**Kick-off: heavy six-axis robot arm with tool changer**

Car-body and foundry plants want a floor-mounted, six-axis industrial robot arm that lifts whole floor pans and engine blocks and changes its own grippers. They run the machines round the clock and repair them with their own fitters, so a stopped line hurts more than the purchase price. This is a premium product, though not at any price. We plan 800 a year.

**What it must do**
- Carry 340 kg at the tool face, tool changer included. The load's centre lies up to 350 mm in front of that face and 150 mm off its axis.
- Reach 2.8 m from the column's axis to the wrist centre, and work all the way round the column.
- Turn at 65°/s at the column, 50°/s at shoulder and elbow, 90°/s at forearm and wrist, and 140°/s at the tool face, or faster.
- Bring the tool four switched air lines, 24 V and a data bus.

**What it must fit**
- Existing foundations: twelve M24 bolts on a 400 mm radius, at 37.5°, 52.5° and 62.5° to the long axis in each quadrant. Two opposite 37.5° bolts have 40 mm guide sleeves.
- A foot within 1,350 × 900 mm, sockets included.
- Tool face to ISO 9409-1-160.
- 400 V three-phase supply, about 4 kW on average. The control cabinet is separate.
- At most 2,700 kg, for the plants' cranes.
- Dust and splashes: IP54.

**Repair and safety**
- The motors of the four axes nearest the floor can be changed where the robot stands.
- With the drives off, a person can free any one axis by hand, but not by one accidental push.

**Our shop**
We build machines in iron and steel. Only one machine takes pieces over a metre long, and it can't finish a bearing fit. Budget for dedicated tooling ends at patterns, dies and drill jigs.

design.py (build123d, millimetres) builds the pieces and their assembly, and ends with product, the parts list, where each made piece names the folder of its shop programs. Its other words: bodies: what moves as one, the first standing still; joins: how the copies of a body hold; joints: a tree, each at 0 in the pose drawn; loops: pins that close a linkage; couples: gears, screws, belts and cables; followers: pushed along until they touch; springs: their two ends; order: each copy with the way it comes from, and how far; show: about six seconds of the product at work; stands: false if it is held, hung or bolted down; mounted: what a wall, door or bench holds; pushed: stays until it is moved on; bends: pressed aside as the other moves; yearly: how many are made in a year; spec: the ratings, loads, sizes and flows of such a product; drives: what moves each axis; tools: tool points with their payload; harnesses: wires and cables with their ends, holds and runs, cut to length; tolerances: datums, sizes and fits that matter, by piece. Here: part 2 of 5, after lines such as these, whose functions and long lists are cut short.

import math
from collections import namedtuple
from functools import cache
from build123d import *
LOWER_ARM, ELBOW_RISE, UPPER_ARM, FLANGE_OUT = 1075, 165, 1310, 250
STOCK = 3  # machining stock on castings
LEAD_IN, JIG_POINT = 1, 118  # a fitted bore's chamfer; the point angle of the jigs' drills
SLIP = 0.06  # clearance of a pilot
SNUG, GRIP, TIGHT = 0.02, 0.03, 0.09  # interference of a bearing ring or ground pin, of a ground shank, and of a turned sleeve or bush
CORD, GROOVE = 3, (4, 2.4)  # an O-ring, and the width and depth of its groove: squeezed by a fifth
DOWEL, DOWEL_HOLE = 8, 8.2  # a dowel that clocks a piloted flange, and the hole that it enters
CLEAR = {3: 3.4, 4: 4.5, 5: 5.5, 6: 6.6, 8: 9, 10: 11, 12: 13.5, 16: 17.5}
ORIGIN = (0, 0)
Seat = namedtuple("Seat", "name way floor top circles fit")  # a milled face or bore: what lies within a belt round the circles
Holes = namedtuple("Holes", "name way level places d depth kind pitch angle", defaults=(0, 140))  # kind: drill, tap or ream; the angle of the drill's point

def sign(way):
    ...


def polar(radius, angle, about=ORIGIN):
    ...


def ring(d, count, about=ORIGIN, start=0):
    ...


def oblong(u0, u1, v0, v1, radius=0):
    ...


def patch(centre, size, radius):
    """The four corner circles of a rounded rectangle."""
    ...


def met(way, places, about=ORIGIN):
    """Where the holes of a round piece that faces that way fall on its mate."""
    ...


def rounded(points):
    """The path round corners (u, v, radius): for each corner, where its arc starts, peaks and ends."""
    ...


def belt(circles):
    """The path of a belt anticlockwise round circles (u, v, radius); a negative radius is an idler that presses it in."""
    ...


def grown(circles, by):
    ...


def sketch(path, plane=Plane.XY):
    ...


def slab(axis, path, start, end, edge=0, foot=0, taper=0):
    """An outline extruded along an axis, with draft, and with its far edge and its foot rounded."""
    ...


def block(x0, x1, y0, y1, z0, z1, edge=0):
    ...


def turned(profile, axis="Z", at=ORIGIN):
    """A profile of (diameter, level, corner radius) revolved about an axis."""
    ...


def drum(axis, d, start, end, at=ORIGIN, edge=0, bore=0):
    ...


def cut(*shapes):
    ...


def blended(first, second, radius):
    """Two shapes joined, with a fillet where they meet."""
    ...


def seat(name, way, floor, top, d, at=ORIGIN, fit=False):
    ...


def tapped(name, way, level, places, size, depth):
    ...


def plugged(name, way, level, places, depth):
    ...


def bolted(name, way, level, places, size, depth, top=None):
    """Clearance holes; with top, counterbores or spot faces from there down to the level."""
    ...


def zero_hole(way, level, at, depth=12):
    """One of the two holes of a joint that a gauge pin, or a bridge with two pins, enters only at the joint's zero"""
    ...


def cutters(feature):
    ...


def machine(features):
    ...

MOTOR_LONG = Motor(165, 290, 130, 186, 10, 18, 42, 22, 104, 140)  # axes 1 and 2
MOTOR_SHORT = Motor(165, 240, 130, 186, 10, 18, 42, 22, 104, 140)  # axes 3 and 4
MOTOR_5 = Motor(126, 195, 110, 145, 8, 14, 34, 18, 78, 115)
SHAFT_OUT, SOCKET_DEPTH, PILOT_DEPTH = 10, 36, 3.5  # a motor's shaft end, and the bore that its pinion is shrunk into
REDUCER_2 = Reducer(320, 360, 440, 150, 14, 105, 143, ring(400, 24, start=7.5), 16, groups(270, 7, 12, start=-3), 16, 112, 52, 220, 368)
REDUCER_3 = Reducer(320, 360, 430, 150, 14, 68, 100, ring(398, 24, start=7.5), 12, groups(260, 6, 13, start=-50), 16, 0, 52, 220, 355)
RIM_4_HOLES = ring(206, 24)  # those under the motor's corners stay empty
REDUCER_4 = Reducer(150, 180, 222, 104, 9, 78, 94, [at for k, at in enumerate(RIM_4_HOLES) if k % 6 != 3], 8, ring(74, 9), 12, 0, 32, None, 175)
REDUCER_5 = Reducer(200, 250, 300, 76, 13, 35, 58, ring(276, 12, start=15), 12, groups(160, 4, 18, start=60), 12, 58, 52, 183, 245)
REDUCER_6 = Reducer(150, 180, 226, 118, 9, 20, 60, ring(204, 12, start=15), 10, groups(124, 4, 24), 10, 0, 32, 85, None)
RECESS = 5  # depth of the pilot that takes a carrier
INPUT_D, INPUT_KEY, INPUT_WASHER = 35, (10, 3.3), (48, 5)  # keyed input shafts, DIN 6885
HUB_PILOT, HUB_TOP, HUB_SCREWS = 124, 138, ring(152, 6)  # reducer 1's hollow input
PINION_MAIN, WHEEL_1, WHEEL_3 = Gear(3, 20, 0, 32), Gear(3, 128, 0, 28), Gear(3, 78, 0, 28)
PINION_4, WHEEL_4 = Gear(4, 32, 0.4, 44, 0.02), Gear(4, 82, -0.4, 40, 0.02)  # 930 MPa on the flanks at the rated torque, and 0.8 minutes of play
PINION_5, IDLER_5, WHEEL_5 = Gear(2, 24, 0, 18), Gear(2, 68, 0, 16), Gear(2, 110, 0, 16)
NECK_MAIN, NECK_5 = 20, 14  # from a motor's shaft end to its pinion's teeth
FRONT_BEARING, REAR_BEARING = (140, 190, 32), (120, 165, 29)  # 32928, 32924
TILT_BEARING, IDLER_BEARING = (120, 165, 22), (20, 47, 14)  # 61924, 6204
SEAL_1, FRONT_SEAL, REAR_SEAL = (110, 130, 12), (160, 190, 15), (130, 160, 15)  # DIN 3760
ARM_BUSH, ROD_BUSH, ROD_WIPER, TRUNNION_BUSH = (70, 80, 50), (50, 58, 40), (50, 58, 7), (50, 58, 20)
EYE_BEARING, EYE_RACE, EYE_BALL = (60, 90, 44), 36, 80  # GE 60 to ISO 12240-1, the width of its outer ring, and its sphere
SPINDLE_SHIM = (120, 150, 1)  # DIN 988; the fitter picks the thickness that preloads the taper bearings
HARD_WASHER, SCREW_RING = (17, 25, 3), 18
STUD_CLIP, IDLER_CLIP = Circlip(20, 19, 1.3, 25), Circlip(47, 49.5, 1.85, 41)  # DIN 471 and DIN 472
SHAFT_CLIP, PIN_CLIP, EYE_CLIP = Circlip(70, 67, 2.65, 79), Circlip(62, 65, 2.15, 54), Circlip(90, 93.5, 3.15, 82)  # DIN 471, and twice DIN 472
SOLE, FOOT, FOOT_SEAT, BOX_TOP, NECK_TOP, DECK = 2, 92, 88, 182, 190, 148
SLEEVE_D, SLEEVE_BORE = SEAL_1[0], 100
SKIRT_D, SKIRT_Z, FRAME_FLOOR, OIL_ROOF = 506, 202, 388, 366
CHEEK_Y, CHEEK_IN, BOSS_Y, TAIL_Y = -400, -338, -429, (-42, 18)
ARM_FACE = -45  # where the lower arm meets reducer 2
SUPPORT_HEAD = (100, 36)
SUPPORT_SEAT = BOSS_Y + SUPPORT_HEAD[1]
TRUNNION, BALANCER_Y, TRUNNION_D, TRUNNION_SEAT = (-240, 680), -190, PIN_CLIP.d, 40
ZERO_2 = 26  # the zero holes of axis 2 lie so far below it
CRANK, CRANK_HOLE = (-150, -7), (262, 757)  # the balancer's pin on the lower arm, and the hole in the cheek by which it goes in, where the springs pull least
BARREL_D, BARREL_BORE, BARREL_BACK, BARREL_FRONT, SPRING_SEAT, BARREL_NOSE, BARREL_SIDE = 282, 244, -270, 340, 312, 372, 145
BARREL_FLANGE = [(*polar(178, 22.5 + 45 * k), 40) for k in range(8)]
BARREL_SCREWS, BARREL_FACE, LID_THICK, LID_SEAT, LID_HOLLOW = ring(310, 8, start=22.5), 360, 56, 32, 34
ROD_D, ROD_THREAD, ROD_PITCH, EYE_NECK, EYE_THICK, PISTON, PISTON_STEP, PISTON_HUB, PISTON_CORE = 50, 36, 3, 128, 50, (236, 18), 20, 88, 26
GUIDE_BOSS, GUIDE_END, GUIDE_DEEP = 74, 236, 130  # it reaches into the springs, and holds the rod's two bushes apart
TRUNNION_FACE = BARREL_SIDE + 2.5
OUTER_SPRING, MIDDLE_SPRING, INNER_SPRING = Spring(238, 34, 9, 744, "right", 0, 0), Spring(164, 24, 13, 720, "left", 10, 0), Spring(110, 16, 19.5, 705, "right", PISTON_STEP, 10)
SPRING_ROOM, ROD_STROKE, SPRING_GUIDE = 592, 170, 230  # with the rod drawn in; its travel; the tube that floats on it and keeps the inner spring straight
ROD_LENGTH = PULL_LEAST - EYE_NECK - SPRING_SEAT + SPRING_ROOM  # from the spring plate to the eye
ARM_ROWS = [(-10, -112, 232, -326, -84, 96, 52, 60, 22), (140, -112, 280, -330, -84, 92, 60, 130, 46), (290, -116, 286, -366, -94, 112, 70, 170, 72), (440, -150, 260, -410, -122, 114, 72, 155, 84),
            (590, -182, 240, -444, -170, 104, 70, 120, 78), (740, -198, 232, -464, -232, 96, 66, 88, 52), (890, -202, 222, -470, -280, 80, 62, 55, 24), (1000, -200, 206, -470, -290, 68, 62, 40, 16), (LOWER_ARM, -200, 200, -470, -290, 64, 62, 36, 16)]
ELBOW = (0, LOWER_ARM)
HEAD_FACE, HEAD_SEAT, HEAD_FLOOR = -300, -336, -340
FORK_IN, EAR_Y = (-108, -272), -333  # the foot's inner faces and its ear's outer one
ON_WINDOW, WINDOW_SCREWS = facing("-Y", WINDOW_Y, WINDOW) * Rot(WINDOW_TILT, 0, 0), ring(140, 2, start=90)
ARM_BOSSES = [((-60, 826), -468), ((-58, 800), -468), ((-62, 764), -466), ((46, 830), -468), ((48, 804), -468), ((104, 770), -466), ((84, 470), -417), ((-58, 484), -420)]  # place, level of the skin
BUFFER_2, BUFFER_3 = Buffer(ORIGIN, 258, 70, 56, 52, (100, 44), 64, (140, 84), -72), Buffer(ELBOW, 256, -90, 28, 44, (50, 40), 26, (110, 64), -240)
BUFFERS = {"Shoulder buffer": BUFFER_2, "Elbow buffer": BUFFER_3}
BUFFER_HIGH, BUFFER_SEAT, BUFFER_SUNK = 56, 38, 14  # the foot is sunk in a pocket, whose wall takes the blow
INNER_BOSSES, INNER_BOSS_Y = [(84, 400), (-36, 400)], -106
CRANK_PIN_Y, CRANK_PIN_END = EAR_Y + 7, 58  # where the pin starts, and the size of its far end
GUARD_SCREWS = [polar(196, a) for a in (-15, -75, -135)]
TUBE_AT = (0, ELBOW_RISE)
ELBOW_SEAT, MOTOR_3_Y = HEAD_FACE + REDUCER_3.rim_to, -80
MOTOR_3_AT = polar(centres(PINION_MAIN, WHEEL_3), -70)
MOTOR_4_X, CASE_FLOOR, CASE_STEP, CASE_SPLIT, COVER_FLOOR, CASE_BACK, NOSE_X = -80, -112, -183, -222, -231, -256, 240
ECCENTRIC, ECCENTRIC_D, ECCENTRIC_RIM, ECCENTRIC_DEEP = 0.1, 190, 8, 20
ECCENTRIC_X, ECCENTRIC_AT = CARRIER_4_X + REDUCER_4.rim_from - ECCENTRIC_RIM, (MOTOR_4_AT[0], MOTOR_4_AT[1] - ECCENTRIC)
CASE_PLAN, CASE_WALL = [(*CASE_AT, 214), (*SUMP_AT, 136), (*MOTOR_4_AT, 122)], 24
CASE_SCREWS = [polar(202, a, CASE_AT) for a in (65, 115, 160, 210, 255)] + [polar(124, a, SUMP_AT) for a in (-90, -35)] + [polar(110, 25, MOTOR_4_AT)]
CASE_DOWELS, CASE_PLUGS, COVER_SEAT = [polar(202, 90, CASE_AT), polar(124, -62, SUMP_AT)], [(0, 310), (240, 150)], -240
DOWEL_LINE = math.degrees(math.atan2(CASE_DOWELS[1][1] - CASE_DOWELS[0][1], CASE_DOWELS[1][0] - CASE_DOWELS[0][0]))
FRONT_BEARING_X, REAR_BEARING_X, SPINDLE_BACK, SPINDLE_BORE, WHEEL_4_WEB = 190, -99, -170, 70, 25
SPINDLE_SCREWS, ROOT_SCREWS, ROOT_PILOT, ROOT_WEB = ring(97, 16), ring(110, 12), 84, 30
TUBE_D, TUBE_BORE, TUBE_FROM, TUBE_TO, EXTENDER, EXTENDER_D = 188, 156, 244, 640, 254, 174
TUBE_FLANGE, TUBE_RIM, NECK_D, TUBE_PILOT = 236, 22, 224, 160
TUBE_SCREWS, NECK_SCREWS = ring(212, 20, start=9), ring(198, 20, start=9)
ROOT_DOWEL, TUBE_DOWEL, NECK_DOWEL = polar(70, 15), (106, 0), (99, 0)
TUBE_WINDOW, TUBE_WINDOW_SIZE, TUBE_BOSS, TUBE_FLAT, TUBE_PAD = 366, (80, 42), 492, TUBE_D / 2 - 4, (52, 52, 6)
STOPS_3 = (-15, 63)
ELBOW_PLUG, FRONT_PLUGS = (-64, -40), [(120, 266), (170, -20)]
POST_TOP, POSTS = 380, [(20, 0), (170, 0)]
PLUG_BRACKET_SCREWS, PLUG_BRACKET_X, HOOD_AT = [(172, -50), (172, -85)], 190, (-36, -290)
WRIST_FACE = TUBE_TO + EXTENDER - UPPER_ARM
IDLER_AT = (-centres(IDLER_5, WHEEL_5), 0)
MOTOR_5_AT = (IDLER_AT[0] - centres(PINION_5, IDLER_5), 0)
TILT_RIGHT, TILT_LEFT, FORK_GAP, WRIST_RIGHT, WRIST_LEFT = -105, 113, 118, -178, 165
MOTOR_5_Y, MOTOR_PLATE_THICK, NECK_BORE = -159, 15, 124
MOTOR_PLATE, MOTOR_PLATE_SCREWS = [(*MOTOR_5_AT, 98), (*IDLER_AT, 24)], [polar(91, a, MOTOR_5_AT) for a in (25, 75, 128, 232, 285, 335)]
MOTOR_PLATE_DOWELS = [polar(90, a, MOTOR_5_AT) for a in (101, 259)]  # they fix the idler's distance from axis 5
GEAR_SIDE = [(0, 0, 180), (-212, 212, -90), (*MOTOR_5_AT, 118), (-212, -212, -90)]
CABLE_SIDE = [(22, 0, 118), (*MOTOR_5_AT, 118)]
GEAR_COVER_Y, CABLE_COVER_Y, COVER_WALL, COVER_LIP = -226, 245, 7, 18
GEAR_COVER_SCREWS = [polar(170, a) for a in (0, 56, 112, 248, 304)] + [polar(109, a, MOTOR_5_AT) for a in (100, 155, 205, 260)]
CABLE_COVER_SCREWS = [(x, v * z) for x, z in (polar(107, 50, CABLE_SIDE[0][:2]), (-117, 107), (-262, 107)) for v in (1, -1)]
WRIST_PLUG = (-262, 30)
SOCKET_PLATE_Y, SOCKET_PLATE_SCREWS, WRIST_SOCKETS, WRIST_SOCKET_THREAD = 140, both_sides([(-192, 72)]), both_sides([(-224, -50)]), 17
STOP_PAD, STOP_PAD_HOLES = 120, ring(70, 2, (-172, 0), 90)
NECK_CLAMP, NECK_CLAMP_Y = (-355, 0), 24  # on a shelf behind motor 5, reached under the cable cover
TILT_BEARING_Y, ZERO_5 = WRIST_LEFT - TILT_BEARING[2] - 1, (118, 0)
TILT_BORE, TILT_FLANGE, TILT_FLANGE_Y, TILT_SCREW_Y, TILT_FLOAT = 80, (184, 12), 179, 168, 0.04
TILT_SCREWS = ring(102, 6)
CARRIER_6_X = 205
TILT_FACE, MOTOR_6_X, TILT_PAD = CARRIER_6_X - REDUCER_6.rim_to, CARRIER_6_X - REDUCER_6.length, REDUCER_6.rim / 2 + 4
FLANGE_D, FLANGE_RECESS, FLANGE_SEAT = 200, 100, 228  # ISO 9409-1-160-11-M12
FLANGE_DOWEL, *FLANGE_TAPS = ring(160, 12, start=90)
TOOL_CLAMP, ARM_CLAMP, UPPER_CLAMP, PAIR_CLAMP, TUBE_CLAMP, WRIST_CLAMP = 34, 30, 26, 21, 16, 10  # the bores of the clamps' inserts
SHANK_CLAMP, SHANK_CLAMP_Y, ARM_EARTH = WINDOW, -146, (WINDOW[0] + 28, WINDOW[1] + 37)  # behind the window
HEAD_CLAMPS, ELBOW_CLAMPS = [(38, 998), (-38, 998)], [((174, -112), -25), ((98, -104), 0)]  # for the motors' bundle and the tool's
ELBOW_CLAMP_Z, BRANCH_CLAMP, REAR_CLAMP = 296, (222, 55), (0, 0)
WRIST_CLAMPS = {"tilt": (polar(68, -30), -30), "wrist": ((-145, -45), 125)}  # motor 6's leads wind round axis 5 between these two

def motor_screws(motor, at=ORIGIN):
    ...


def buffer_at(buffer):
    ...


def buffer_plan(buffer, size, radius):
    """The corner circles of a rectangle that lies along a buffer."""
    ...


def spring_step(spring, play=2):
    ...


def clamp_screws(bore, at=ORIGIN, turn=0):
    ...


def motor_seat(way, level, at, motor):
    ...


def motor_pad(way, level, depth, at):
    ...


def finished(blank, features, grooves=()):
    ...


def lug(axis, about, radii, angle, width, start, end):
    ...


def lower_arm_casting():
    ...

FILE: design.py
LOWER_ARM_CUTS = [
    seat("reducer 2 pilot", "Y", ARM_FACE, ARM_FACE + RECESS, REDUCER_2.carrier, fit=True),
    tapped("reducer 2 screws", "Y", ARM_FACE, met("Y", REDUCER_2.carrier_places), 16, 32),
    *(seat("O-ring seat", "Y", ARM_FACE - GROOVE[1], ARM_FACE + 0.5, SCREW_RING + 2 * CORD, at) for at in met("Y", REDUCER_2.carrier_places)),
    seat("pin's far bore", "Y", FORK_IN[0] - 1, ARM_FACE + RECESS, CRANK_PIN_END, CRANK, True),
    seat("reducer 3 pilot", "Y", HEAD_FACE, HEAD_FACE + RECESS, REDUCER_3.carrier, ELBOW, True),
    *bolted("reducer 3 screws", "-Y", HEAD_SEAT, met("Y", REDUCER_3.carrier_places, ELBOW), 16, 38, HEAD_FLOOR - 1),
    plugged("oil plugs", "-Y", FORK_IN[0], [ORIGIN], 53),
    plugged("oil plugs", "-Y", HEAD_FLOOR + 10, [ELBOW], 22),
    seat("bush bore", "-Y", FORK_IN[1] + 1, EAR_Y, ARM_BUSH[1], fit=True),
    seat("pin's near bore", "-Y", FORK_IN[1] + 1, EAR_Y, PIN_CLIP.d, CRANK, True),
    tapped("guard screws", "-Y", FORK_IN[0], GUARD_SCREWS, 6, 16),
    Holes("fixture holes", "-Y", FORK_IN[0], [polar(196, a) for a in range(-120, 0, 30)], 8.5, 44, "drill"),
    *(Seat("buffer pocket", "Y", buffer.level - BUFFER_SUNK, buffer.level + 1, grown(buffer_plan(buffer, buffer.foot, 8), 0.15), False) for buffer in BUFFERS.values()),
    *(tapped("buffer screws", "Y", buffer.level - BUFFER_SUNK, ring(buffer.pitch, 2, buffer_at(buffer), buffer.angle - 90), 12, 26) for buffer in BUFFERS.values()),
    tapped("bracket holes", "Y", INNER_BOSS_Y, INNER_BOSSES, 10, 16),
    zero_hole("X", 102, ((EAR_Y + FORK_IN[1]) / 2, -ZERO_2)),
    zero_hole("X", ARM_ROWS[-1][2], (-324, LOWER_ARM)),
    tapped("clamp screws", "-Y", SHANK_CLAMP_Y, clamp_screws(ARM_CLAMP, SHANK_CLAMP), 6, 20),
    tapped("earth screw", "-Y", SHANK_CLAMP_Y, [ARM_EARTH], 6, 16),
    *(tapped("clamp screws", "-Y", HEAD_FLOOR, clamp_screws(ARM_CLAMP, at), 6, 20) for at in HEAD_CLAMPS),
    *(tapped("equipment holes", "-Y", level - 6, [at], 10, 16) for at, level in ARM_BOSSES)]
LOWER_ARM_GROOVES = [(PIN_CLIP, "-Y", CRANK_PIN_Y, CRANK)]
WINDOW_HOLES = tapped("window screws", "Z", 0, WINDOW_SCREWS, 6, 16)


def make_lower_arm():
    with BuildPart() as body:
        add(finished(lower_arm_casting(), LOWER_ARM_CUTS, LOWER_ARM_GROOVES))
        cut(*(ON_WINDOW * tool for tool in cutters(WINDOW_HOLES)))
    return body.part


@cache
def barrel_casting():
    nest, step, inner, cored = OUTER_SPRING.outside + 4, spring_step(MIDDLE_SPRING, 3), SPRING_SEAT - INNER_SPRING.seat, ROD_BUSH[1] - 2 * STOCK
    shell = turned([(0, BARREL_BACK + 10), (BARREL_D, BARREL_BACK + 10), (BARREL_D, BARREL_FRONT, 50), (116, BARREL_FRONT + 6, 12), (104, BARREL_NOSE + STOCK, 6), (0, BARREL_NOSE + STOCK)], "X")
    with BuildPart() as body:
        add(blended(slab("X", rounded(BARREL_FLANGE), BARREL_BACK - STOCK, BARREL_BACK + 32, edge=6), shell, 16))
        add(drum("Y", 96, -BARREL_SIDE, BARREL_SIDE))
        add(slab("Y", belt([(34, 146, 20), (34, 120, 30)]), -12, 12, edge=4, foot=4))  # lifting eye
        cut(turned([(0, BARREL_BACK - 15), (BARREL_BORE, BARREL_BACK - 15), (BARREL_BORE, SPRING_SEAT - 40), (nest, SPRING_SEAT - 20), (nest, SPRING_SEAT, 1.5), (step, SPRING_SEAT, 1.5), (step, inner, 2), (GUIDE_BOSS, inner, 2), (GUIDE_BOSS, GUIDE_END, 3),
                    (cored, GUIDE_END), (cored, 390), (0, 390)], "X"))
        cut(drum("Y", 20, -20, 20, (34, 152)))
    return body.part


BARREL_CUTS = [
    seat("lid face", "-X", BARREL_BACK, BARREL_BACK - STOCK - 1, BARREL_FACE),
    tapped("lid screws", "-X", BARREL_BACK, BARREL_SCREWS, 12, 21),
    seat("nose", "X", BARREL_NOSE, BARREL_NOSE + STOCK + 1, 112),
    seat("rod bush", "X", BARREL_NOSE - GUIDE_DEEP, BARREL_NOSE, ROD_BUSH[1] - SNUG, fit=True),
    *(seat("trunnion bush", way, sign(way) * (TRUNNION_FACE - 0.5 - TRUNNION_BUSH[2]), sign(way) * BARREL_SIDE, TRUNNION_BUSH[1] - SNUG, fit=True) for way in ("Y", "-Y"))]


def make_balancer_barrel():
    return finished(barrel_casting(), BARREL_CUTS)


@cache
def lid_casting():
    with BuildPart() as body:
        add(slab("Z", rounded(BARREL_FLANGE), -STOCK, LID_THICK, edge=14, taper=2))
        cut(turned([(0, -5), (BARREL_BORE + 6, -5), (BARREL_BORE + 2, LID_HOLLOW, 3), (0, LID_HOLLOW)]))
    return body.part


LID_CUTS = [seat("joint face", "-Z", 0, -STOCK - 1, BARREL_FACE), *(seat("scallop", "Z", LID_SEAT, LID_THICK + 1, 26, at) for at in BARREL_SCREWS), *bolted("lid screws", "Z", LID_SEAT, BARREL_SCREWS, 12, LID_SEAT + 2),
            plugged("jack screw", "Z", LID_THICK, [ORIGIN], LID_THICK - LID_HOLLOW + 4)]  # a long screw in place of the plug takes the springs' force off the eye


def make_balancer_lid():
    return finished(lid_casting(), LID_CUTS)


REDUCER_4_ROOM = [(*ECCENTRIC_AT, 114), (ECCENTRIC_AT[0] + 50, ECCENTRIC_AT[1], 140)]


@cache
def arm_housing_casting():
    barrel = turned([(0, -110), (250, -110), (226, 60, 200), (230, NOSE_X + STOCK, 10), (0, NOSE_X + STOCK)], "X", TUBE_AT)
    with BuildPart() as body:
        add(blended(slab("X", belt(CASE_PLAN), CASE_SPLIT - STOCK, MOTOR_4_X - 8, edge=14, taper=1.5), barrel, 16))
        add(turned([(0, ELBOW_SEAT - STOCK), (438, ELBOW_SEAT - STOCK), (432, -160, 20), (410, -140, 20), (404, MOTOR_3_Y - 4, 28), (0, MOTOR_3_Y - 4)], "Y"))
        add(slab("Y", rounded([(-120, 60, 24), (200, 40, 30), (222, 236, 30), (-120, 250, 24)]), -20, -168, edge=18))  # shoulder between drum and barrel
        add([motor_pad("Y", MOTOR_3_Y, 74, MOTOR_3_AT), drum("Y", 90, -100, MOTOR_3_Y - 1, edge=2)])
        add([turned([(0, 260), (64, 260), (48, POST_TOP, 4), (0, POST_TOP)], "Z", at) for at in POSTS])
        add([lug("Y", ORIGIN, (198, 280), a, 12, -110, BUFFER_3.level + 6) for a in STOPS_3])
        add([*(slab("Z", belt([(*at, 13) for at in clamp_screws(ARM_CLAMP, *clamp)]), 205, ELBOW_CLAMP_Z, edge=2) for clamp in ELBOW_CLAMPS), block(156, 190, -130, MOTOR_3_Y, -102, -34, 3)])
        cut(slab("X", belt(grown(CASE_PLAN, -CASE_WALL)), CASE_SPLIT - 10, CASE_STEP, edge=3), slab("X", belt(grown(CASE_PLAN, -CASE_WALL - 1)), CASE_STEP - 5, CASE_FLOOR, edge=4) - drum("Y", 430, -260, -88, edge=50))  # gear room
        cut(slab("Y", rounded([(-120, 160), (30, 150, 60), (120, 96, 60), (140, 50, 12), (178, 56, 12), (178, 214, 16), (-120, 228)]), -134, -103))
        add([drum("X", 196, CASE_FLOOR + 5, REAR_BEARING_X - REAR_BEARING[2], TUBE_AT), slab("X", belt(grown(REDUCER_4_ROOM, 12)), CASE_FLOOR + 5, ECCENTRIC_X - 30, edge=4) & slab("X", belt(grown(CASE_PLAN, -12)), CASE_FLOOR + 5, CASE_STEP)])
        cut(turned([(0, -190), (159, -190), (159, REAR_BEARING_X - STOCK), (150, REAR_BEARING_X - STOCK), (150, 120), (176, 160), (176, FRONT_BEARING_X + STOCK), (184, FRONT_BEARING_X + STOCK), (184, 250), (0, 250)], "X", TUBE_AT))
        cut(turned([(0, -240), (440, -240), (440, ELBOW_SEAT - STOCK), (354, ELBOW_SEAT - STOCK), (354, -172), (366, -166), (366, -146), (262, -144), (256, -140), (256, -107), (250, -104), (70, -104), (60, -93), (0, -93)], "Y"))  # room for reducer 3
        cut(turned([(0, -150), (84, -150), (84, -98), (124, -90), (124, -70), (0, -70)], "Y", MOTOR_3_AT))
        cut(slab("X", belt(REDUCER_4_ROOM), 70, ECCENTRIC_X + STOCK), drum("X", ECCENTRIC_D - 2 * STOCK, -160, -100, ECCENTRIC_AT))
    return body.part


ARM_HOUSING_CUTS = [
    seat("reducer 3 face", "-Y", ELBOW_SEAT, ELBOW_SEAT - STOCK - 1, REDUCER_3.rim + 9),
    seat("reducer 3 pilot", "-Y", ELBOW_SEAT + 34, ELBOW_SEAT, REDUCER_3.body, fit=True),
    tapped("reducer 3 screws", "-Y", ELBOW_SEAT, REDUCER_3.rim_places, 12, 27),
    *motor_seat("Y", MOTOR_3_Y, MOTOR_3_AT, MOTOR_SHORT),
    seat("oil plug face", "Y", MOTOR_3_Y - 6, MOTOR_3_Y - 3, 28, ELBOW_PLUG),
    plugged("oil plug", "Y", MOTOR_3_Y - 6, [ELBOW_PLUG], 24),
    tapped("bracket screws", "Y", MOTOR_3_Y, PLUG_BRACKET_SCREWS, 8, 16),
    Seat("cover face", "-X", CASE_SPLIT, CASE_SPLIT - STOCK - 1, grown(CASE_PLAN, 2), False),
    seat("rear bearing", "-X", REAR_BEARING_X, REAR_BEARING_X - REAR_BEARING[2], REAR_BEARING[1] - SNUG, TUBE_AT, True),
    tapped("cover screws", "-X", CASE_SPLIT, CASE_SCREWS, 10, 20),
    Holes("dowels", "-X", CASE_SPLIT, CASE_DOWELS, 8, 12, "ream"),
    seat("nose", "X", NOSE_X, NOSE_X + STOCK + 1, 236, TUBE_AT),
    seat("front bearing", "X", FRONT_BEARING_X, NOSE_X, FRONT_BEARING[1] - SNUG, TUBE_AT, True),
    seat("eccentric ring face", "X", ECCENTRIC_X, ECCENTRIC_X + STOCK + 1, REDUCER_4.rim + 2, ECCENTRIC_AT),
    seat("eccentric ring bore", "X", ECCENTRIC_X - ECCENTRIC_DEEP - 2, ECCENTRIC_X, ECCENTRIC_D, ECCENTRIC_AT, True),
    tapped("reducer 4 screws", "X", ECCENTRIC_X, met("X", REDUCER_4.rim_places, ECCENTRIC_AT), 8, 19),
    zero_hole("X", 218, (ELBOW_SEAT + 16, 0)),
    zero_hole("Y", 115, (NOSE_X - 16, ELBOW_RISE), 10),
    plugged("fill and drain plugs", "X", MOTOR_4_X - 8, FRONT_PLUGS, 29),
    Holes("fixture holes", "-Y", -34, [(x, 320) for x, _ in POSTS], 8.5, 68, "drill"),
    tapped("plate screws", "Z", POST_TOP, POSTS, 12, 28),
    *(tapped("clamp screws", "Z", ELBOW_CLAMP_Z, clamp_screws(ARM_CLAMP, *clamp), 6, 20) for clamp in ELBOW_CLAMPS)]


def make_arm_housing():
    return finished(arm_housing_casting(), ARM_HOUSING_CUTS)


@cache
def case_cover_casting():
    with BuildPart() as body:
        add(slab("X", belt(CASE_PLAN), CASE_SPLIT + STOCK, CASE_BACK, edge=22, taper=1.5))
        cut(slab("X", belt(grown(CASE_PLAN, 1 - CASE_WALL)), CASE_SPLIT + 5, COVER_FLOOR, edge=4, taper=1.5))
        cut(turned([(0, CASE_SPLIT), (138, CASE_SPLIT), (140, CASE_BACK + 12), (153, CASE_BACK + 12), (154, CASE_BACK - 2), (0, CASE_BACK - 2)], "X", TUBE_AT))
    return body.part


CASE_COVER_CUTS = [
    Seat("joint face", "X", CASE_SPLIT, CASE_SPLIT + STOCK + 1, grown(CASE_PLAN, 2), False),
    Holes("dowel", "X", CASE_SPLIT, CASE_DOWELS[1:], 8.02, 14, "ream"),
    Seat("dowel slot", "X", CASE_SPLIT - 11, CASE_SPLIT, [(*polar(way, DOWEL_LINE, CASE_DOWELS[0]), 4.02) for way in (1, -1)], False),
    seat("seal bore", "-X", CASE_BACK + REAR_SEAL[2], CASE_BACK, REAR_SEAL[1], TUBE_AT, True),
    *(seat("scallop", "-X", COVER_SEAT, CASE_BACK - 1, 28, at) for at in CASE_SCREWS),
    *bolted("cover screws", "-X", COVER_SEAT, CASE_SCREWS, 10, 20),
    *(seat("oil plug face", "-X", CASE_BACK + 2, CASE_BACK - 1, 28, at) for at in CASE_PLUGS),
    tapped("clamp screws", "-X", CASE_BACK, clamp_screws(TUBE_CLAMP, REAR_CLAMP), 6, 18),
    plugged("oil plugs", "-X", CASE_BACK + 2, CASE_PLUGS, 31)]


def make_gear_case_cover():
    return finished(case_cover_casting(), CASE_COVER_CUTS)


@cache
def wrist_housing_casting():
    trunk = slab("Y", rounded([(-380, -110, 100), (-160, -110, 45), (-160, 110, 45), (-380, 110, 100)]), -150, 150)
    with BuildPart() as body:
        add(slab("Y", belt(GEAR_SIDE), WRIST_RIGHT - STOCK, -FORK_GAP, edge=30))
        add([slab("Y", belt(CABLE_SIDE), WRIST_LEFT + STOCK, FORK_GAP, edge=6), trunk])
        add(turned([(0, WRIST_FACE - STOCK), (NECK_D, WRIST_FACE - STOCK), (NECK_D, -376, 60), (206, -280), (0, -280)], "X"))
        add([block(-215, -150, -60, 60, *sorted((v * 80, v * STOP_PAD)), 10) for v in (1, -1)])  # stop pads of axis 5
        add(block(120, 154, FORK_GAP + 6, WRIST_LEFT - 4, -24, 24, 6))  # calibration lug
        cut(slab("Y", belt([(0, 0, 160), (-212, 212, -108), (*MOTOR_5_AT, 101), (-212, -212, -108)]), WRIST_RIGHT - 10, MOTOR_5_Y - STOCK))  # gear room
        cut(turned([(0, -170), (310, -170), (310, WRIST_SEAT - STOCK), (244, WRIST_SEAT - STOCK), (244, -110), (0, -110)], "Y"))
        cut(turned([(0, -170), (166, -170), (166, -136), (180, -126), (180, 180), (0, 180)], "Y", MOTOR_5_AT))  # motor 5's room
        cut(drum("X", NECK_BORE, WRIST_FACE - 10, -300) - block(NECK_CLAMP[0] - 17, -290, -70, NECK_CLAMP_Y, -70, 70), drum("Y", 150, 110, 180), drum("Y", TILT_BEARING[1] - 2 * STOCK, TILT_BEARING_Y + 1, 180))
        add(block(NECK_CLAMP[0] - 17, NECK_CLAMP[0] + 17, -10, NECK_CLAMP_Y, -64, 64))  # the clamp's shelf
        cut(slab("Y", rounded(oblong(NECK_CLAMP[0] - 19, -320, -36, 36, 8)), NECK_CLAMP_Y, 180))
        cut(slab("Y", rounded(oblong(-250, -175, -88, 88, 10)), SOCKET_PLATE_Y, 180))
    return body.part


WRIST_SEAT = TILT_RIGHT - REDUCER_5.rim_from
WRIST_HOUSING_CUTS = [
    Seat("gear cover face", "-Y", WRIST_RIGHT, WRIST_RIGHT - STOCK - 1, grown(GEAR_SIDE, 2), False),
    Seat("motor plate face", "-Y", MOTOR_5_Y, MOTOR_5_Y - STOCK - 1, [(*MOTOR_5_AT, 100), (*IDLER_AT, 44)], False),
    seat("reducer 5 face", "-Y", WRIST_SEAT, WRIST_SEAT - STOCK - 1, REDUCER_5.rim + 6),
    seat("reducer 5 pilot", "-Y", 1 - FORK_GAP, WRIST_SEAT, REDUCER_5.body, fit=True),
    tapped("reducer 5 screws", "-Y", WRIST_SEAT, REDUCER_5.rim_places, 12, 26),
    tapped("motor plate screws", "-Y", MOTOR_5_Y, MOTOR_PLATE_SCREWS, 6, 18),
    Holes("motor plate dowels", "-Y", MOTOR_5_Y, MOTOR_PLATE_DOWELS, 6, 11, "ream"),
    tapped("gear cover screws", "-Y", WRIST_RIGHT, GEAR_COVER_SCREWS, 6, 16),
    Seat("cable cover face", "Y", WRIST_LEFT, WRIST_LEFT + STOCK + 1, grown(CABLE_SIDE, 2), False),
    seat("tilt bearing", "Y", TILT_BEARING_Y - 2, WRIST_LEFT, TILT_BEARING[1] + TILT_FLOAT, fit=True),  # the outer ring floats: reducer 5 alone locates the tilt housing
    zero_hole("Y", WRIST_LEFT, ZERO_5, WRIST_LEFT - FORK_GAP + 1),
    *(tapped("stop pad holes", way, sign(way) * STOP_PAD, STOP_PAD_HOLES, 8, 14) for way in ("Z", "-Z")),
    tapped("neck clamp screws", "Y", NECK_CLAMP_Y, clamp_screws(TUBE_CLAMP, NECK_CLAMP, 90), 6, 20),
    tapped("socket plate screws", "Y", SOCKET_PLATE_Y, SOCKET_PLATE_SCREWS, 6, 16),
    tapped("cable cover screws", "Y", WRIST_LEFT, CABLE_COVER_SCREWS, 6, 16),
    tapped("clamp screws", "Y", WRIST_LEFT, clamp_screws(WRIST_CLAMP, *WRIST_CLAMPS["wrist"]), 6, 16),
    seat("neck face", "-X", WRIST_FACE, WRIST_FACE - STOCK - 1, NECK_D + 6),
    seat("neck pilot", "-X", WRIST_FACE + 8, WRIST_FACE, TUBE_PILOT, fit=True),
    Holes("neck dowel", "-X", WRIST_FACE, [NECK_DOWEL], DOWEL, 11, "ream"),
    tapped("neck screws", "-X", WRIST_FACE, NECK_SCREWS, 12, 22)]

def make_wrist_housing():
    return finished(wrist_housing_casting(), WRIST_HOUSING_CUTS)


@cache
def tilt_housing_casting():
    with BuildPart() as body:
        add(turned([(0, TILT_RIGHT - RECESS), (216, TILT_RIGHT - RECESS, 3), (216, 96, 24), (136, 104, 6), (130, TILT_LEFT + STOCK), (0, TILT_LEFT + STOCK)], "Y"))
        add(turned([(0, 0), (190, 0), (208, 70, 40), (208, 100, 6), (REDUCER_6.rim, 108, 6), (REDUCER_6.rim, TILT_FACE + STOCK), (0, TILT_FACE + STOCK)], "X"))
        add(block(TILT_FACE - 34, TILT_FACE - 2, -20, 20, 96, TILT_PAD, 3))  # calibration pad
        cut(turned([(0, -120), (136, -120), (136, 80), (186, 82), (186, 116), (174, 122), (174, 160), (0, 160)], "X"))
        cut(turned([(0, -66), (172, -66, 12), (172, 72, 12), (0, 72)], "Y"))
        cut(slab("Z", belt([(-25, 0, 54), (-120, 0, 54)]), 0, -120))  # window on motor 6
        cut(drum("Y", TILT_BORE, 40, 130), drum("Y", 194, -120, TILT_RIGHT - STOCK))
    return body.part


TILT_HOUSING_CUTS = [
    seat("reducer 6 face", "X", TILT_FACE, TILT_FACE + STOCK + 1, REDUCER_6.rim + 6),
    seat("reducer 6 pilot", "X", TILT_FACE - 29, TILT_FACE, REDUCER_6.body, fit=True),
    tapped("reducer 6 screws", "X", TILT_FACE, REDUCER_6.rim_places, 10, 24),
    seat("carrier pilot", "-Y", TILT_RIGHT, TILT_RIGHT - RECESS, REDUCER_5.carrier, fit=True),
    tapped("carrier screws", "-Y", TILT_RIGHT, REDUCER_5.carrier_places, 12, 25),
    seat("trunnion face", "Y", TILT_LEFT, TILT_LEFT + STOCK + 1, 140),
    tapped("trunnion screws", "Y", TILT_LEFT, TILT_SCREWS, 8, 18),
    zero_hole("Y", REDUCER_6.rim / 2, ZERO_5, 10),
    zero_hole("Z", TILT_PAD, (TILT_FACE - 12, 0), 10)]


def make_tilt_housing():
    return finished(tilt_housing_casting(), TILT_HOUSING_CUTS)


def cover_casting(plan, way, face, crown, edge, screws):
    out = sign(way)
    with BuildPart() as room:
        add(slab("Y", belt(grown(plan, -COVER_WALL - 2)), face - out * 5, crown - out * COVER_WALL, edge=edge - COVER_WALL, taper=3))
        cut(*(turned([(0, face - out * 8), (34, face - out * 8), (42, crown), (0, crown)], "Y", at) for at in screws))
    with BuildPart() as body:
        add(slab("Y", belt(plan), face - out * STOCK, crown, edge=edge, taper=3))
        cut(room.part)
    return body.part


def cover_cuts(plan, way, face, crown, screws):
    out, back = sign(way), "Y" if way == "-Y" else "-Y"
    return [Seat("joint face", back, face, face - out * (STOCK + 1), grown(plan, 2), False),
            *(seat("scallop", way, face + out * COVER_LIP, crown, 27, at) for at in screws),
            *bolted("cover screws", way, face + out * COVER_LIP, screws, 6, COVER_LIP + 2)]


@cache
def gear_cover_casting():
    with BuildPart() as body:
        add(cover_casting(GEAR_SIDE, "-Y", WRIST_RIGHT, GEAR_COVER_Y, 22, GEAR_COVER_SCREWS))
        add(turned([(0, GEAR_COVER_Y + 2), (42, GEAR_COVER_Y + 2), (38, GEAR_COVER_Y + 20, 3), (0, GEAR_COVER_Y + 20)], "Y", WRIST_PLUG))
    return body.part


GEAR_COVER_CUTS = [*cover_cuts(GEAR_SIDE, "-Y", WRIST_RIGHT, GEAR_COVER_Y, GEAR_COVER_SCREWS),
                   seat("oil plug face", "-Y", GEAR_COVER_Y + 4, GEAR_COVER_Y - 1, 25, WRIST_PLUG), plugged("oil plug", "-Y", GEAR_COVER_Y + 4, [WRIST_PLUG], 20)]


def make_wrist_gear_cover():
    return finished(gear_cover_casting(), GEAR_COVER_CUTS)


@cache
def cable_cover_casting():
    with BuildPart() as body:
        add(cover_casting(CABLE_SIDE, "Y", WRIST_LEFT, CABLE_COVER_Y, 38, CABLE_COVER_SCREWS))
        add(turned([(150, CABLE_COVER_Y - 4), (172, CABLE_COVER_Y - 4), (166, CABLE_COVER_Y + 3, 2), (152, CABLE_COVER_Y + 3, 2), (144, CABLE_COVER_Y - 1)], "Y", (-8, 0)))  # raised ring
    return body.part


CABLE_COVER_CUTS = cover_cuts(CABLE_SIDE, "Y", WRIST_LEFT, CABLE_COVER_Y, CABLE_COVER_SCREWS)


def make_wrist_cable_cover():
    return finished(cable_cover_casting(), CABLE_COVER_CUTS)


# The tube and the extender stand on their rear faces.
TUBE_LENGTH = TUBE_TO - TUBE_FROM


# ================================================================ turned pieces: profiles of (diameter, level)
TUBE_PROFILE = [(ROOT_PILOT + 2, 0), (TUBE_D - 2, 0), (TUBE_D, 1), (TUBE_D, TUBE_LENGTH - TUBE_RIM), (TUBE_FLANGE - 2, TUBE_LENGTH - TUBE_RIM), (TUBE_FLANGE, TUBE_LENGTH - TUBE_RIM + 1), (TUBE_FLANGE, TUBE_LENGTH - 1), (TUBE_FLANGE - 2, TUBE_LENGTH),
                (TUBE_PILOT + 2, TUBE_LENGTH), (TUBE_PILOT, TUBE_LENGTH - 1), (TUBE_PILOT, TUBE_LENGTH - 8), (TUBE_BORE, TUBE_LENGTH - 8), (TUBE_BORE, ROOT_WEB), (ROOT_PILOT, ROOT_WEB), (ROOT_PILOT, 1)]
TUBE_CUTS = [*bolted("root screws", "-Z", 0, ROOT_SCREWS, 16, ROOT_WEB + 2), *bolted("flange screws", "Z", TUBE_LENGTH, TUBE_SCREWS, 12, TUBE_RIM + 1),
             *(Seat("window", way, sign(way) * 70, sign(way) * (TUBE_D / 2 + 1), [(0, TUBE_WINDOW - TUBE_FROM + v * (TUBE_WINDOW_SIZE[0] - TUBE_WINDOW_SIZE[1]) / 2, TUBE_WINDOW_SIZE[1] / 2) for v in (1, -1)], False) for way in ("X", "-X")),
             Seat("equipment pad", "-X", -TUBE_FLAT, -1 - TUBE_D / 2, patch((0, TUBE_BOSS - TUBE_FROM), (80, TUBE_PAD[1] + 1), 10), False),
             tapped("equipment hole", "-X", -TUBE_FLAT, [(0, TUBE_BOSS - TUBE_FROM)], 8, 15), zero_hole("X", TUBE_D / 2, (0, 14), 10),
             Holes("root dowel", "-Z", 0, [ROOT_DOWEL], DOWEL_HOLE, 12, "drill"), Holes("flange dowel", "Z", TUBE_LENGTH, [TUBE_DOWEL], DOWEL_HOLE, 12, "drill")]


def make_arm_tube():
    return finished(turned(TUBE_PROFILE), TUBE_CUTS)


def spigot(d, face, height):
    way = math.copysign(1, height)
    return [(d - SLIP, face), (d - SLIP, face + height - way), (d - SLIP - 2, face + height)]


EXTENDER_BORE, EXTENDER_RIM = 140, 42
EXTENDER_PROFILE = [(EXTENDER_BORE, -6), *spigot(TUBE_PILOT, 0, -6)[::-1], (TUBE_FLANGE - 2, 0), (TUBE_FLANGE, 1), (TUBE_FLANGE, EXTENDER_RIM), (EXTENDER_D, EXTENDER_RIM + 20), (EXTENDER_D, EXTENDER - TUBE_RIM), (NECK_D, EXTENDER - TUBE_RIM),
                    (NECK_D, EXTENDER - 1), (NECK_D - 2, EXTENDER), *spigot(TUBE_PILOT, EXTENDER, 6), (EXTENDER_BORE, EXTENDER + 6)]
EXTENDER_CUTS = [tapped("tube screws", "-Z", 0, TUBE_SCREWS, 12, 22), *bolted("wrist screws", "Z", EXTENDER, NECK_SCREWS, 12, TUBE_RIM + 1),
                 Holes("tube dowel", "-Z", 0, [TUBE_DOWEL], DOWEL, 11, "ream"), Holes("wrist dowel", "Z", EXTENDER, [NECK_DOWEL], DOWEL_HOLE, 12, "drill")]


def make_arm_extender():
    return finished(turned(EXTENDER_PROFILE), EXTENDER_CUTS)


FRONT_SHOULDER = FRONT_BEARING_X + FRONT_BEARING[2]
SPINDLE_PROFILE = [(SPINDLE_BORE, SPINDLE_BACK), (REAR_BEARING[0] - 2, SPINDLE_BACK), (REAR_BEARING[0] + SNUG, SPINDLE_BACK + 1), (REAR_BEARING[0] + SNUG, REAR_BEARING_X + 10), (134, REAR_BEARING_X + 13), (134, FRONT_BEARING_X - 4), (FRONT_BEARING[0] + GRIP, FRONT_BEARING_X - 2), (FRONT_BEARING[0] + GRIP, FRONT_SHOULDER),
                   (FRONT_SEAL[0] - 2, FRONT_SHOULDER), (FRONT_SEAL[0], FRONT_SHOULDER + 2), (FRONT_SEAL[0], TUBE_FROM - 1), (FRONT_SEAL[0] - 2, TUBE_FROM), *spigot(ROOT_PILOT, TUBE_FROM, 8), (SPINDLE_BORE, TUBE_FROM + 8)]
SPINDLE_CUTS = [tapped("wheel screws", "-Z", SPINDLE_BACK, SPINDLE_SCREWS, 12, 34), tapped("tube screws", "Z", TUBE_FROM, ROOT_SCREWS, 16, 44), Holes("tube dowel", "Z", TUBE_FROM, [ROOT_DOWEL], DOWEL, 11, "ream", angle=JIG_POINT)]


def make_spindle():
    return finished(turned(SPINDLE_PROFILE), SPINDLE_CUTS)


def stepped(steps, start=0, bore=0, chamfer=LEAD_IN):
    """The profile of a shaft or bush: steps of (diameter, length), both ends chamfered."""
    profile, level = [], start
    for d, length in steps:
        profile += [(d, level), (d, level := level + length)]
    (first, _), (last, _) = profile[0], profile[-1]
    outside = [(first - 2 * chamfer, start), (first, start + chamfer), *profile[1:-1], (last, level - chamfer), (last - 2 * chamfer, level)]
    return [(bore + 2 * chamfer, start), *outside, (bore + 2 * chamfer, level), (bore, level - chamfer), (bore, start + chamfer)] if bore else [(0, start), *outside, (0, level)]


def bush_profile(size):
    return stepped([(size[1] + TIGHT, size[2])], bore=size[0])


NIPPLE_WELL = (30, 14)


def pin_profile(steps):
    """A pivot pin, with a well in its outer end for its puller's thread."""
    d, depth = NIPPLE_WELL
    outside, (first, length) = stepped(steps), steps[0]
    return [(0, depth), (d, depth), (d, LEAD_IN), (d + 2 * LEAD_IN, 0), *outside[1:3], (first, length - LEAD_IN / 2), (first - LEAD_IN, length), *outside[4:]]


def grease_ways(bush, level):  # along the pin, and out under the middle of its bush
    return [Holes("grease way", "-Z", NIPPLE_WELL[1], [ORIGIN], 10, level + 3 - NIPPLE_WELL[1], "drill"), Holes("grease way", "Y", bush[0] / 2, [(0, level)], 4, bush[0] / 2, "drill")]


# The support journal's bush closes by 0.08 when pressed in, which leaves 0.06 all round. The two bores and the bush's wall may put it 0.05 off reducer 2's pilots;
# the shaft goes in before the reducer, which takes up its pilots' play toward it.
SUPPORT_RUN = 0.2
SLEEVE_PROFILE = stepped([(SLEEVE_D + 14, 5), (SLEEVE_D + 2 + TIGHT, NECK_TOP - DECK - 2), (SLEEVE_D, FRAME_FLOOR - NECK_TOP + 4)], DECK - 5, SLEEVE_BORE, 1.5)
SHAFT_CLIP_AT, CRANK_PIN_STEP = FORK_IN[1] + 2 - BOSS_Y, FORK_IN[1] - 1 - CRANK_PIN_Y
SUPPORT_STEPS = [SUPPORT_HEAD, (ARM_BUSH[0] + 1 + SNUG, CHEEK_IN - SUPPORT_SEAT), (ARM_BUSH[0] - SUPPORT_RUN, 77)]
TRUNNION_STEPS = [(TRUNNION_D + SNUG, TRUNNION_SEAT), (TRUNNION_BUSH[0] - SLIP, TRUNNION_BUSH[2] - 0.5)]
CRANK_PIN_STEPS = [(PIN_CLIP.d + SNUG, CRANK_PIN_STEP), (EYE_BEARING[0] - SNUG, FORK_IN[0] - FORK_IN[1]), (CRANK_PIN_END + SNUG, 50)]
SUPPORT_PROFILE, TRUNNION_PROFILE, CRANK_PIN_PROFILE = (pin_profile(steps) for steps in (SUPPORT_STEPS, TRUNNION_STEPS, CRANK_PIN_STEPS))
PIN_CUTS = [tapped("puller", "-Z", NIPPLE_WELL[1], [ORIGIN], 12, 20)]
SUPPORT_CUTS = [*grease_ways(ARM_BUSH, EAR_Y + 30 - BOSS_Y), tapped("fitting tool", "-Z", 0, ring(70, 2, start=90), 6, 12)]
SPACER_LENGTH = (FORK_IN[0] - FORK_IN[1] - EYE_BEARING[2]) / 2 - 1
SPACER_PROFILE = stepped([(70, SPACER_LENGTH)], bore=EYE_BEARING[0] + 0.3)
ROD_END, ROD_TAPPED, ROD_RELIEF = 32, 46, (31, 6)  # the relief is a half round
ROD_FREE, ROD_TAIL = ROD_LENGTH - PISTON_HUB, PISTON_HUB - ROD_RELIEF[1] - ROD_END
ROD_PROFILE = stepped([(ROD_THREAD, ROD_END + ROD_RELIEF[1]), (ROD_D - SLIP, ROD_FREE), (ROD_THREAD, ROD_END + ROD_RELIEF[1])], ROD_TAIL, chamfer=2)
PISTON_PROFILE = stepped([PISTON, (spring_step(OUTER_SPRING), MIDDLE_SPRING.plate), (spring_step(MIDDLE_SPRING), PISTON_STEP - MIDDLE_SPRING.plate), (spring_step(INNER_SPRING), PISTON_HUB - PISTON_STEP)], -PISTON[1])
PISTON_CUTS = [Holes("rod thread", "Z", PISTON_HUB, [ORIGIN], ROD_THREAD, ROD_TAPPED, "tap", ROD_PITCH), Holes("spanner holes", "-Z", -PISTON[1], ring(120, 2), 14, 12, "drill", angle=JIG_POINT)]
SPRING_GUIDE_PROFILE = stepped([(GUIDE_BOSS, SPRING_GUIDE)], PISTON_HUB, ROD_D, 2)
WASHER_PROFILE = stepped([INPUT_WASHER], bore=CLEAR[10], chamfer=0.5)
# A screw through the idler's stud pulls its foot into a bored seat with 40 kN: it would lift at 180 N m, and the teeth give 48.
STUD_FOOT, STUD_SEAT, STUD_END = 36, MOTOR_PLATE_THICK - 3, 45
STUD_STEPS = [(STUD_FOOT - SNUG, 9), (27, 5), (IDLER_BEARING[0] + 0.01, STUD_END - STUD_SEAT - 14)]
STUD_PROFILE, STUD_CUTS = stepped(STUD_STEPS, STUD_SEAT, chamfer=0.5), bolted("screw", "Z", STUD_END, [ORIGIN], 10, STUD_END - STUD_SEAT + 1)
STUD_CLIP_AT, IDLER_CLIP_AT = MOTOR_PLATE_THICK + 11 + IDLER_BEARING[2], 1 + IDLER_BEARING[2]
TILT_TRUNNION_PROFILE = stepped([(TILT_BEARING[0] - 1, TILT_BEARING_Y - TILT_LEFT - 2), (TILT_BEARING[0] + SNUG, TILT_BEARING[2] + 2), (132, 3), TILT_FLANGE], TILT_LEFT, TILT_BORE, 1.5)
TILT_TRUNNION_CUTS = [*bolted("screws", "Z", TILT_SCREW_Y, TILT_SCREWS, 8, TILT_SCREW_Y - TILT_LEFT + 1, TILT_FLANGE_Y + 1), tapped("clamp screws", "Z", TILT_FLANGE_Y, met("Y", clamp_screws(WRIST_CLAMP, *WRIST_CLAMPS["tilt"])), 6, 15)]
ECCENTRIC_PROFILE = stepped([(ECCENTRIC_D - SNUG, ECCENTRIC_DEEP), (REDUCER_4.rim, ECCENTRIC_RIM)], -ECCENTRIC_DEEP, REDUCER_4.body - 4 * ECCENTRIC)  # before its bore is ground
ECCENTRIC_CUTS = bolted("screws", "Z", ECCENTRIC_RIM, RIM_4_HOLES, 8, ECCENTRIC_RIM + 1)
TOOL_FLANGE_PROFILE = [(0, CARRIER_6_X), (REDUCER_6.carrier, CARRIER_6_X), (REDUCER_6.carrier, CARRIER_6_X - RECESS + 1), (REDUCER_6.carrier + 2, CARRIER_6_X - RECESS), (FLANGE_D - 2, CARRIER_6_X - RECESS), (FLANGE_D, CARRIER_6_X - RECESS + 1),
                       (FLANGE_D, FLANGE_OUT - 1), (FLANGE_D - 2, FLANGE_OUT), (FLANGE_RECESS + 2, FLANGE_OUT), (FLANGE_RECESS, FLANGE_OUT - 1), (FLANGE_RECESS, FLANGE_OUT - 9), (0, FLANGE_OUT - 9)]
TOOL_FLANGE_CUTS = [*bolted("carrier screws", "Z", FLANGE_SEAT, REDUCER_6.carrier_places, 10, 25, FLANGE_OUT + 1), tapped("tool screws", "Z", FLANGE_OUT, FLANGE_TAPS, 12, 22), Holes("dowel", "Z", FLANGE_OUT, [FLANGE_DOWEL], 12, 16, "ream"),
                    plugged("oil plug", "Z", FLANGE_OUT - 9, [ORIGIN], FLANGE_OUT - CARRIER_6_X - 5), zero_hole("Y", FLANGE_D / 2, (0, CARRIER_6_X + 11), 10)]


def make_cable_sleeve():
    return turned(SLEEVE_PROFILE)


def make_support_shaft():
    return finished(turned(SUPPORT_PROFILE), PIN_CUTS + SUPPORT_CUTS, [(SHAFT_CLIP, "Z", SHAFT_CLIP_AT)])


def make_trunnion():
    return finished(turned(TRUNNION_PROFILE), PIN_CUTS)


def make_crank_pin():
    return finished(turned(CRANK_PIN_PROFILE), PIN_CUTS)


def make_pin_spacer():
    return turned(SPACER_PROFILE)


def make_arm_bush():
    return turned(bush_profile(ARM_BUSH))


def make_balancer_rod():
    d, wide = ROD_RELIEF
    with BuildPart() as body:
        add(turned(ROD_PROFILE))
        cut(*(turned([(ROD_D + 2, z), (ROD_D + 2, z + wide), (d, z + wide, wide / 2), (d, z, wide / 2)]) for z in (PISTON_HUB - wide, ROD_LENGTH)))
    return body.part


def make_spring_guide():
    return turned(SPRING_GUIDE_PROFILE)


def make_spring_plate():
    with BuildPart() as body:
        add(turned(PISTON_PROFILE))
        cut(drum("Z", PISTON_CORE, -PISTON[1], PISTON_HUB))  # the lid's jack screw reaches the rod through it
        machine(PISTON_CUTS)
    return body.part


def make_end_cap():
    return turned(WASHER_PROFILE)


def make_idler_stud():
    return finished(turned(STUD_PROFILE), STUD_CUTS, [(STUD_CLIP, "Z", STUD_CLIP_AT)])


def make_tilt_trunnion():
    return finished(turned(TILT_TRUNNION_PROFILE), TILT_TRUNNION_CUTS)


def make_eccentric_ring():
    return finished(turned(ECCENTRIC_PROFILE), [seat("bore", "Z", -ECCENTRIC_DEEP - 1, ECCENTRIC_RIM + 1, REDUCER_4.body, (0, ECCENTRIC)), *ECCENTRIC_CUTS])


def make_tool_flange():
    return finished(turned(TOOL_FLANGE_PROFILE), TOOL_FLANGE_CUTS)


# ================================================================ milled pieces
EYE_PLAN = [(0, 0, 62), (10 - EYE_NECK - STOCK, 22, 10), (10 - EYE_NECK - STOCK, -22, 10)]
EYE_SHOULDER = (EYE_THICK - EYE_RACE) / 2
EYE_CUTS = [seat("bearing bore", "Z", EYE_SHOULDER, EYE_THICK, EYE_BEARING[1] - SNUG, fit=True), seat("shoulder", "Z", -1, EYE_SHOULDER + 1, EYE_CLIP.edge), seat("neck", "-X", -EYE_NECK, -EYE_NECK - STOCK - 1, 90, (0, EYE_THICK / 2)),
            Holes("rod thread", "-X", -EYE_NECK, [(0, EYE_THICK / 2)], ROD_THREAD, ROD_TAPPED, "tap", ROD_PITCH)]
EYE_GROOVES = [(EYE_CLIP, "Z", EYE_SHOULDER + EYE_RACE, ORIGIN)]
MOTOR_PLATE_CUTS = [seat("motor pilot", "Z", -1, MOTOR_PLATE_THICK, MOTOR_5.pilot, MOTOR_5_AT, True), seat("stud seat", "Z", STUD_SEAT, MOTOR_PLATE_THICK, STUD_FOOT, IDLER_AT, True), tapped("stud screw", "Z", STUD_SEAT, [IDLER_AT], 10, STUD_SEAT + 3),
                    *bolted("motor screws", "Z", MOTOR_PLATE_THICK, motor_screws(MOTOR_5, MOTOR_5_AT), 8, 16), *bolted("plate screws", "Z", MOTOR_PLATE_THICK, MOTOR_PLATE_SCREWS, 6, 16),
                    Holes("dowels", "Z", MOTOR_PLATE_THICK, MOTOR_PLATE_DOWELS, 6.03, 17, "ream")]


def make_rod_eye():
    return finished(slab("Z", belt(EYE_PLAN), 0, EYE_THICK), EYE_CUTS, EYE_GROOVES)


def make_motor_plate():
    return finished(slab("Z", belt(MOTOR_PLATE), 0, MOTOR_PLATE_THICK), MOTOR_PLATE_CUTS)


# ================================================================ gears: the teeth stand on z = 0, one on +x
def tip_d(gear):
    return gear.module * (gear.teeth + 2 + 2 * gear.shift)


def root_d(gear):
    return tip_d(gear) - 4.5 * gear.module


def teeth(gear):
    pressure = math.radians(20)
    base, tip, root = gear.module * gear.teeth / 2 * math.cos(pressure), tip_d(gear) / 2, root_d(gear) / 2
    thick = (math.pi / 2 + 2 * gear.shift * math.tan(pressure) - gear.backlash / gear.module) / gear.teeth + math.tan(pressure) - pressure
    low = max(base, root)
    flank = [(r, math.degrees(thick - math.tan(math.acos(base / r)) + math.acos(base / r))) for r in (low, 0.6 * low + 0.4 * tip, tip)]
    path = []
    for at in (360 * k / gear.teeth for k in range(gear.teeth)):
        up, down = ([Vector(*polar(r, at + side * half)) for r, half in flank] for side in (-1, 1))
        foot = [[(Vector(*polar(root, at + side * flank[0][1])),) * 3] if root < base else [] for side in (-1, 1)]
        path += [*foot[0], tuple(up), tuple(down[::-1]), *foot[1]]
    return path


def toothed(gear, profile, features=(), keyway=None):
    """A turned blank whose rim gives way to a ring of teeth."""
    core = root_d(gear) - 0.2
    with BuildPart() as body:
        extrude(sketch(teeth(gear)), gear.width, dir=(0, 0, 1))
        cut(drum("Z", core - 0.4, -1, gear.width + 1))
        add(turned([(core if d == tip_d(gear) else d, level) for d, level in profile]))
        if keyway:
            cut(block(0, keyway[0] / 2 + keyway[2], -keyway[1] / 2, keyway[1] / 2, -20, gear.width + 20))
        machine(features)
    return body.part


def disc_profile(gear, bore, web=None):
    pocket = [(root_d(gear) - 8 * gear.module, gear.width), (root_d(gear) - 12 * gear.module, web)] if web else []
    top = web or gear.width
    return [(bore + 1, 0), (tip_d(gear), 0), (tip_d(gear), gear.width), *pocket, (bore + 1, top), (bore, top - 0.5), (bore, 0.5)]


def pinion_profile(gear, motor, neck):
    """Teeth, a collar and the shank that is shrunk into the motor's shaft."""
    d, end = motor.socket + 10, gear.width + neck
    return [(0, 0), (tip_d(gear), 0), (tip_d(gear), gear.width), (d, gear.width), (d, end), (motor.socket + GRIP, end), (motor.socket + GRIP, end + SOCKET_DEPTH - 3), (motor.socket - 2, end + SOCKET_DEPTH - 1), (0, end + SOCKET_DEPTH - 1)]


WHEEL_1_WEB, WHEEL_4_X, PINION_4_WELL = 16, -226, (96, 14)
MAIN_PINION_PROFILE, PINION_5_PROFILE = pinion_profile(PINION_MAIN, MOTOR_LONG, NECK_MAIN), pinion_profile(PINION_5, MOTOR_5, NECK_5)
# Pinion 4 is screwed flat on reducer 4's carrier, whose main bearings take its tooth force.
PINION_4_PROFILE = [(0, PINION_4_WELL[1]), PINION_4_WELL, (PINION_4_WELL[0], LEAD_IN), (PINION_4_WELL[0] + 2 * LEAD_IN, 0), (tip_d(PINION_4), 0), (tip_d(PINION_4), PINION_4.width), *spigot(REDUCER_4.bore, PINION_4.width, 8), (0, PINION_4.width + 8)]
PINION_4_CUTS = bolted("carrier screws", "Z", PINION_4.width, REDUCER_4.carrier_places, 12, PINION_4.width - PINION_4_WELL[1] + 2)
WHEEL_1_PROFILE, WHEEL_3_PROFILE, WHEEL_5_PROFILE = disc_profile(WHEEL_1, HUB_PILOT, WHEEL_1_WEB), disc_profile(WHEEL_3, INPUT_D), disc_profile(WHEEL_5, INPUT_D)
IDLER_BORE, IDLER_HUB, IDLER_ENDS = IDLER_BEARING[1] - SNUG, 62, (-2, 21)
IDLER_PROFILE = [(IDLER_CLIP.edge, IDLER_ENDS[0]), (IDLER_HUB, IDLER_ENDS[0]), (IDLER_HUB, 0), (tip_d(IDLER_5), 0), (tip_d(IDLER_5), IDLER_5.width), (IDLER_HUB, IDLER_5.width), (IDLER_HUB, IDLER_ENDS[1]),
                 (IDLER_BORE + 1, IDLER_ENDS[1]), (IDLER_BORE, IDLER_ENDS[1] - 0.5), (IDLER_BORE, 1), (IDLER_CLIP.edge, 1)]
WHEEL_1_CUTS = bolted("hub screws", "Z", WHEEL_1_WEB, HUB_SCREWS, 10, WHEEL_1_WEB + 2)
WHEEL_4_HUB = REAR_BEARING_X - REAR_BEARING[2] - SPINDLE_SHIM[2]
WHEEL_4_PROFILE = [(d, x - WHEEL_4_X) for d, x in [
    (118, CASE_BACK - 2), (REAR_SEAL[0] - 2, CASE_BACK - 2), (REAR_SEAL[0], CASE_BACK), (REAR_SEAL[0], WHEEL_4_X), (tip_d(WHEEL_4), WHEEL_4_X), (tip_d(WHEEL_4), WHEEL_4_X + WHEEL_4.width), (138, WHEEL_4_X + WHEEL_4.width), (138, WHEEL_4_HUB),
    (REAR_BEARING[0] + 2, WHEEL_4_HUB), (REAR_BEARING[0] + SLIP, WHEEL_4_HUB - 1), (REAR_BEARING[0] + SLIP, SPINDLE_BACK), (SPINDLE_BORE, SPINDLE_BACK), (SPINDLE_BORE, SPINDLE_BACK - WHEEL_4_WEB), (118, SPINDLE_BACK - WHEEL_4_WEB)]]
WHEEL_4_CUTS = bolted("spindle screws", "Z", SPINDLE_BACK - WHEEL_4_X, SPINDLE_SCREWS, 12, WHEEL_4_WEB + 2)


def make_main_pinion():
    return toothed(PINION_MAIN, MAIN_PINION_PROFILE)


def make_axis_4_pinion():
    return toothed(PINION_4, PINION_4_PROFILE, PINION_4_CUTS)


def make_axis_5_pinion():
    return toothed(PINION_5, PINION_5_PROFILE)


def make_axis_1_gear():
    return toothed(WHEEL_1, WHEEL_1_PROFILE, WHEEL_1_CUTS)


def make_axis_3_gear():
    return toothed(WHEEL_3, WHEEL_3_PROFILE, keyway=(INPUT_D, *INPUT_KEY))


def make_axis_4_gear():
    return toothed(WHEEL_4, WHEEL_4_PROFILE, WHEEL_4_CUTS)


def make_axis_5_gear():
    return toothed(WHEEL_5, WHEEL_5_PROFILE, keyway=(INPUT_D, *INPUT_KEY))


def make_idler_gear():
    return finished(toothed(IDLER_5, IDLER_PROFILE), (), [(IDLER_CLIP, "Z", IDLER_CLIP_AT)])
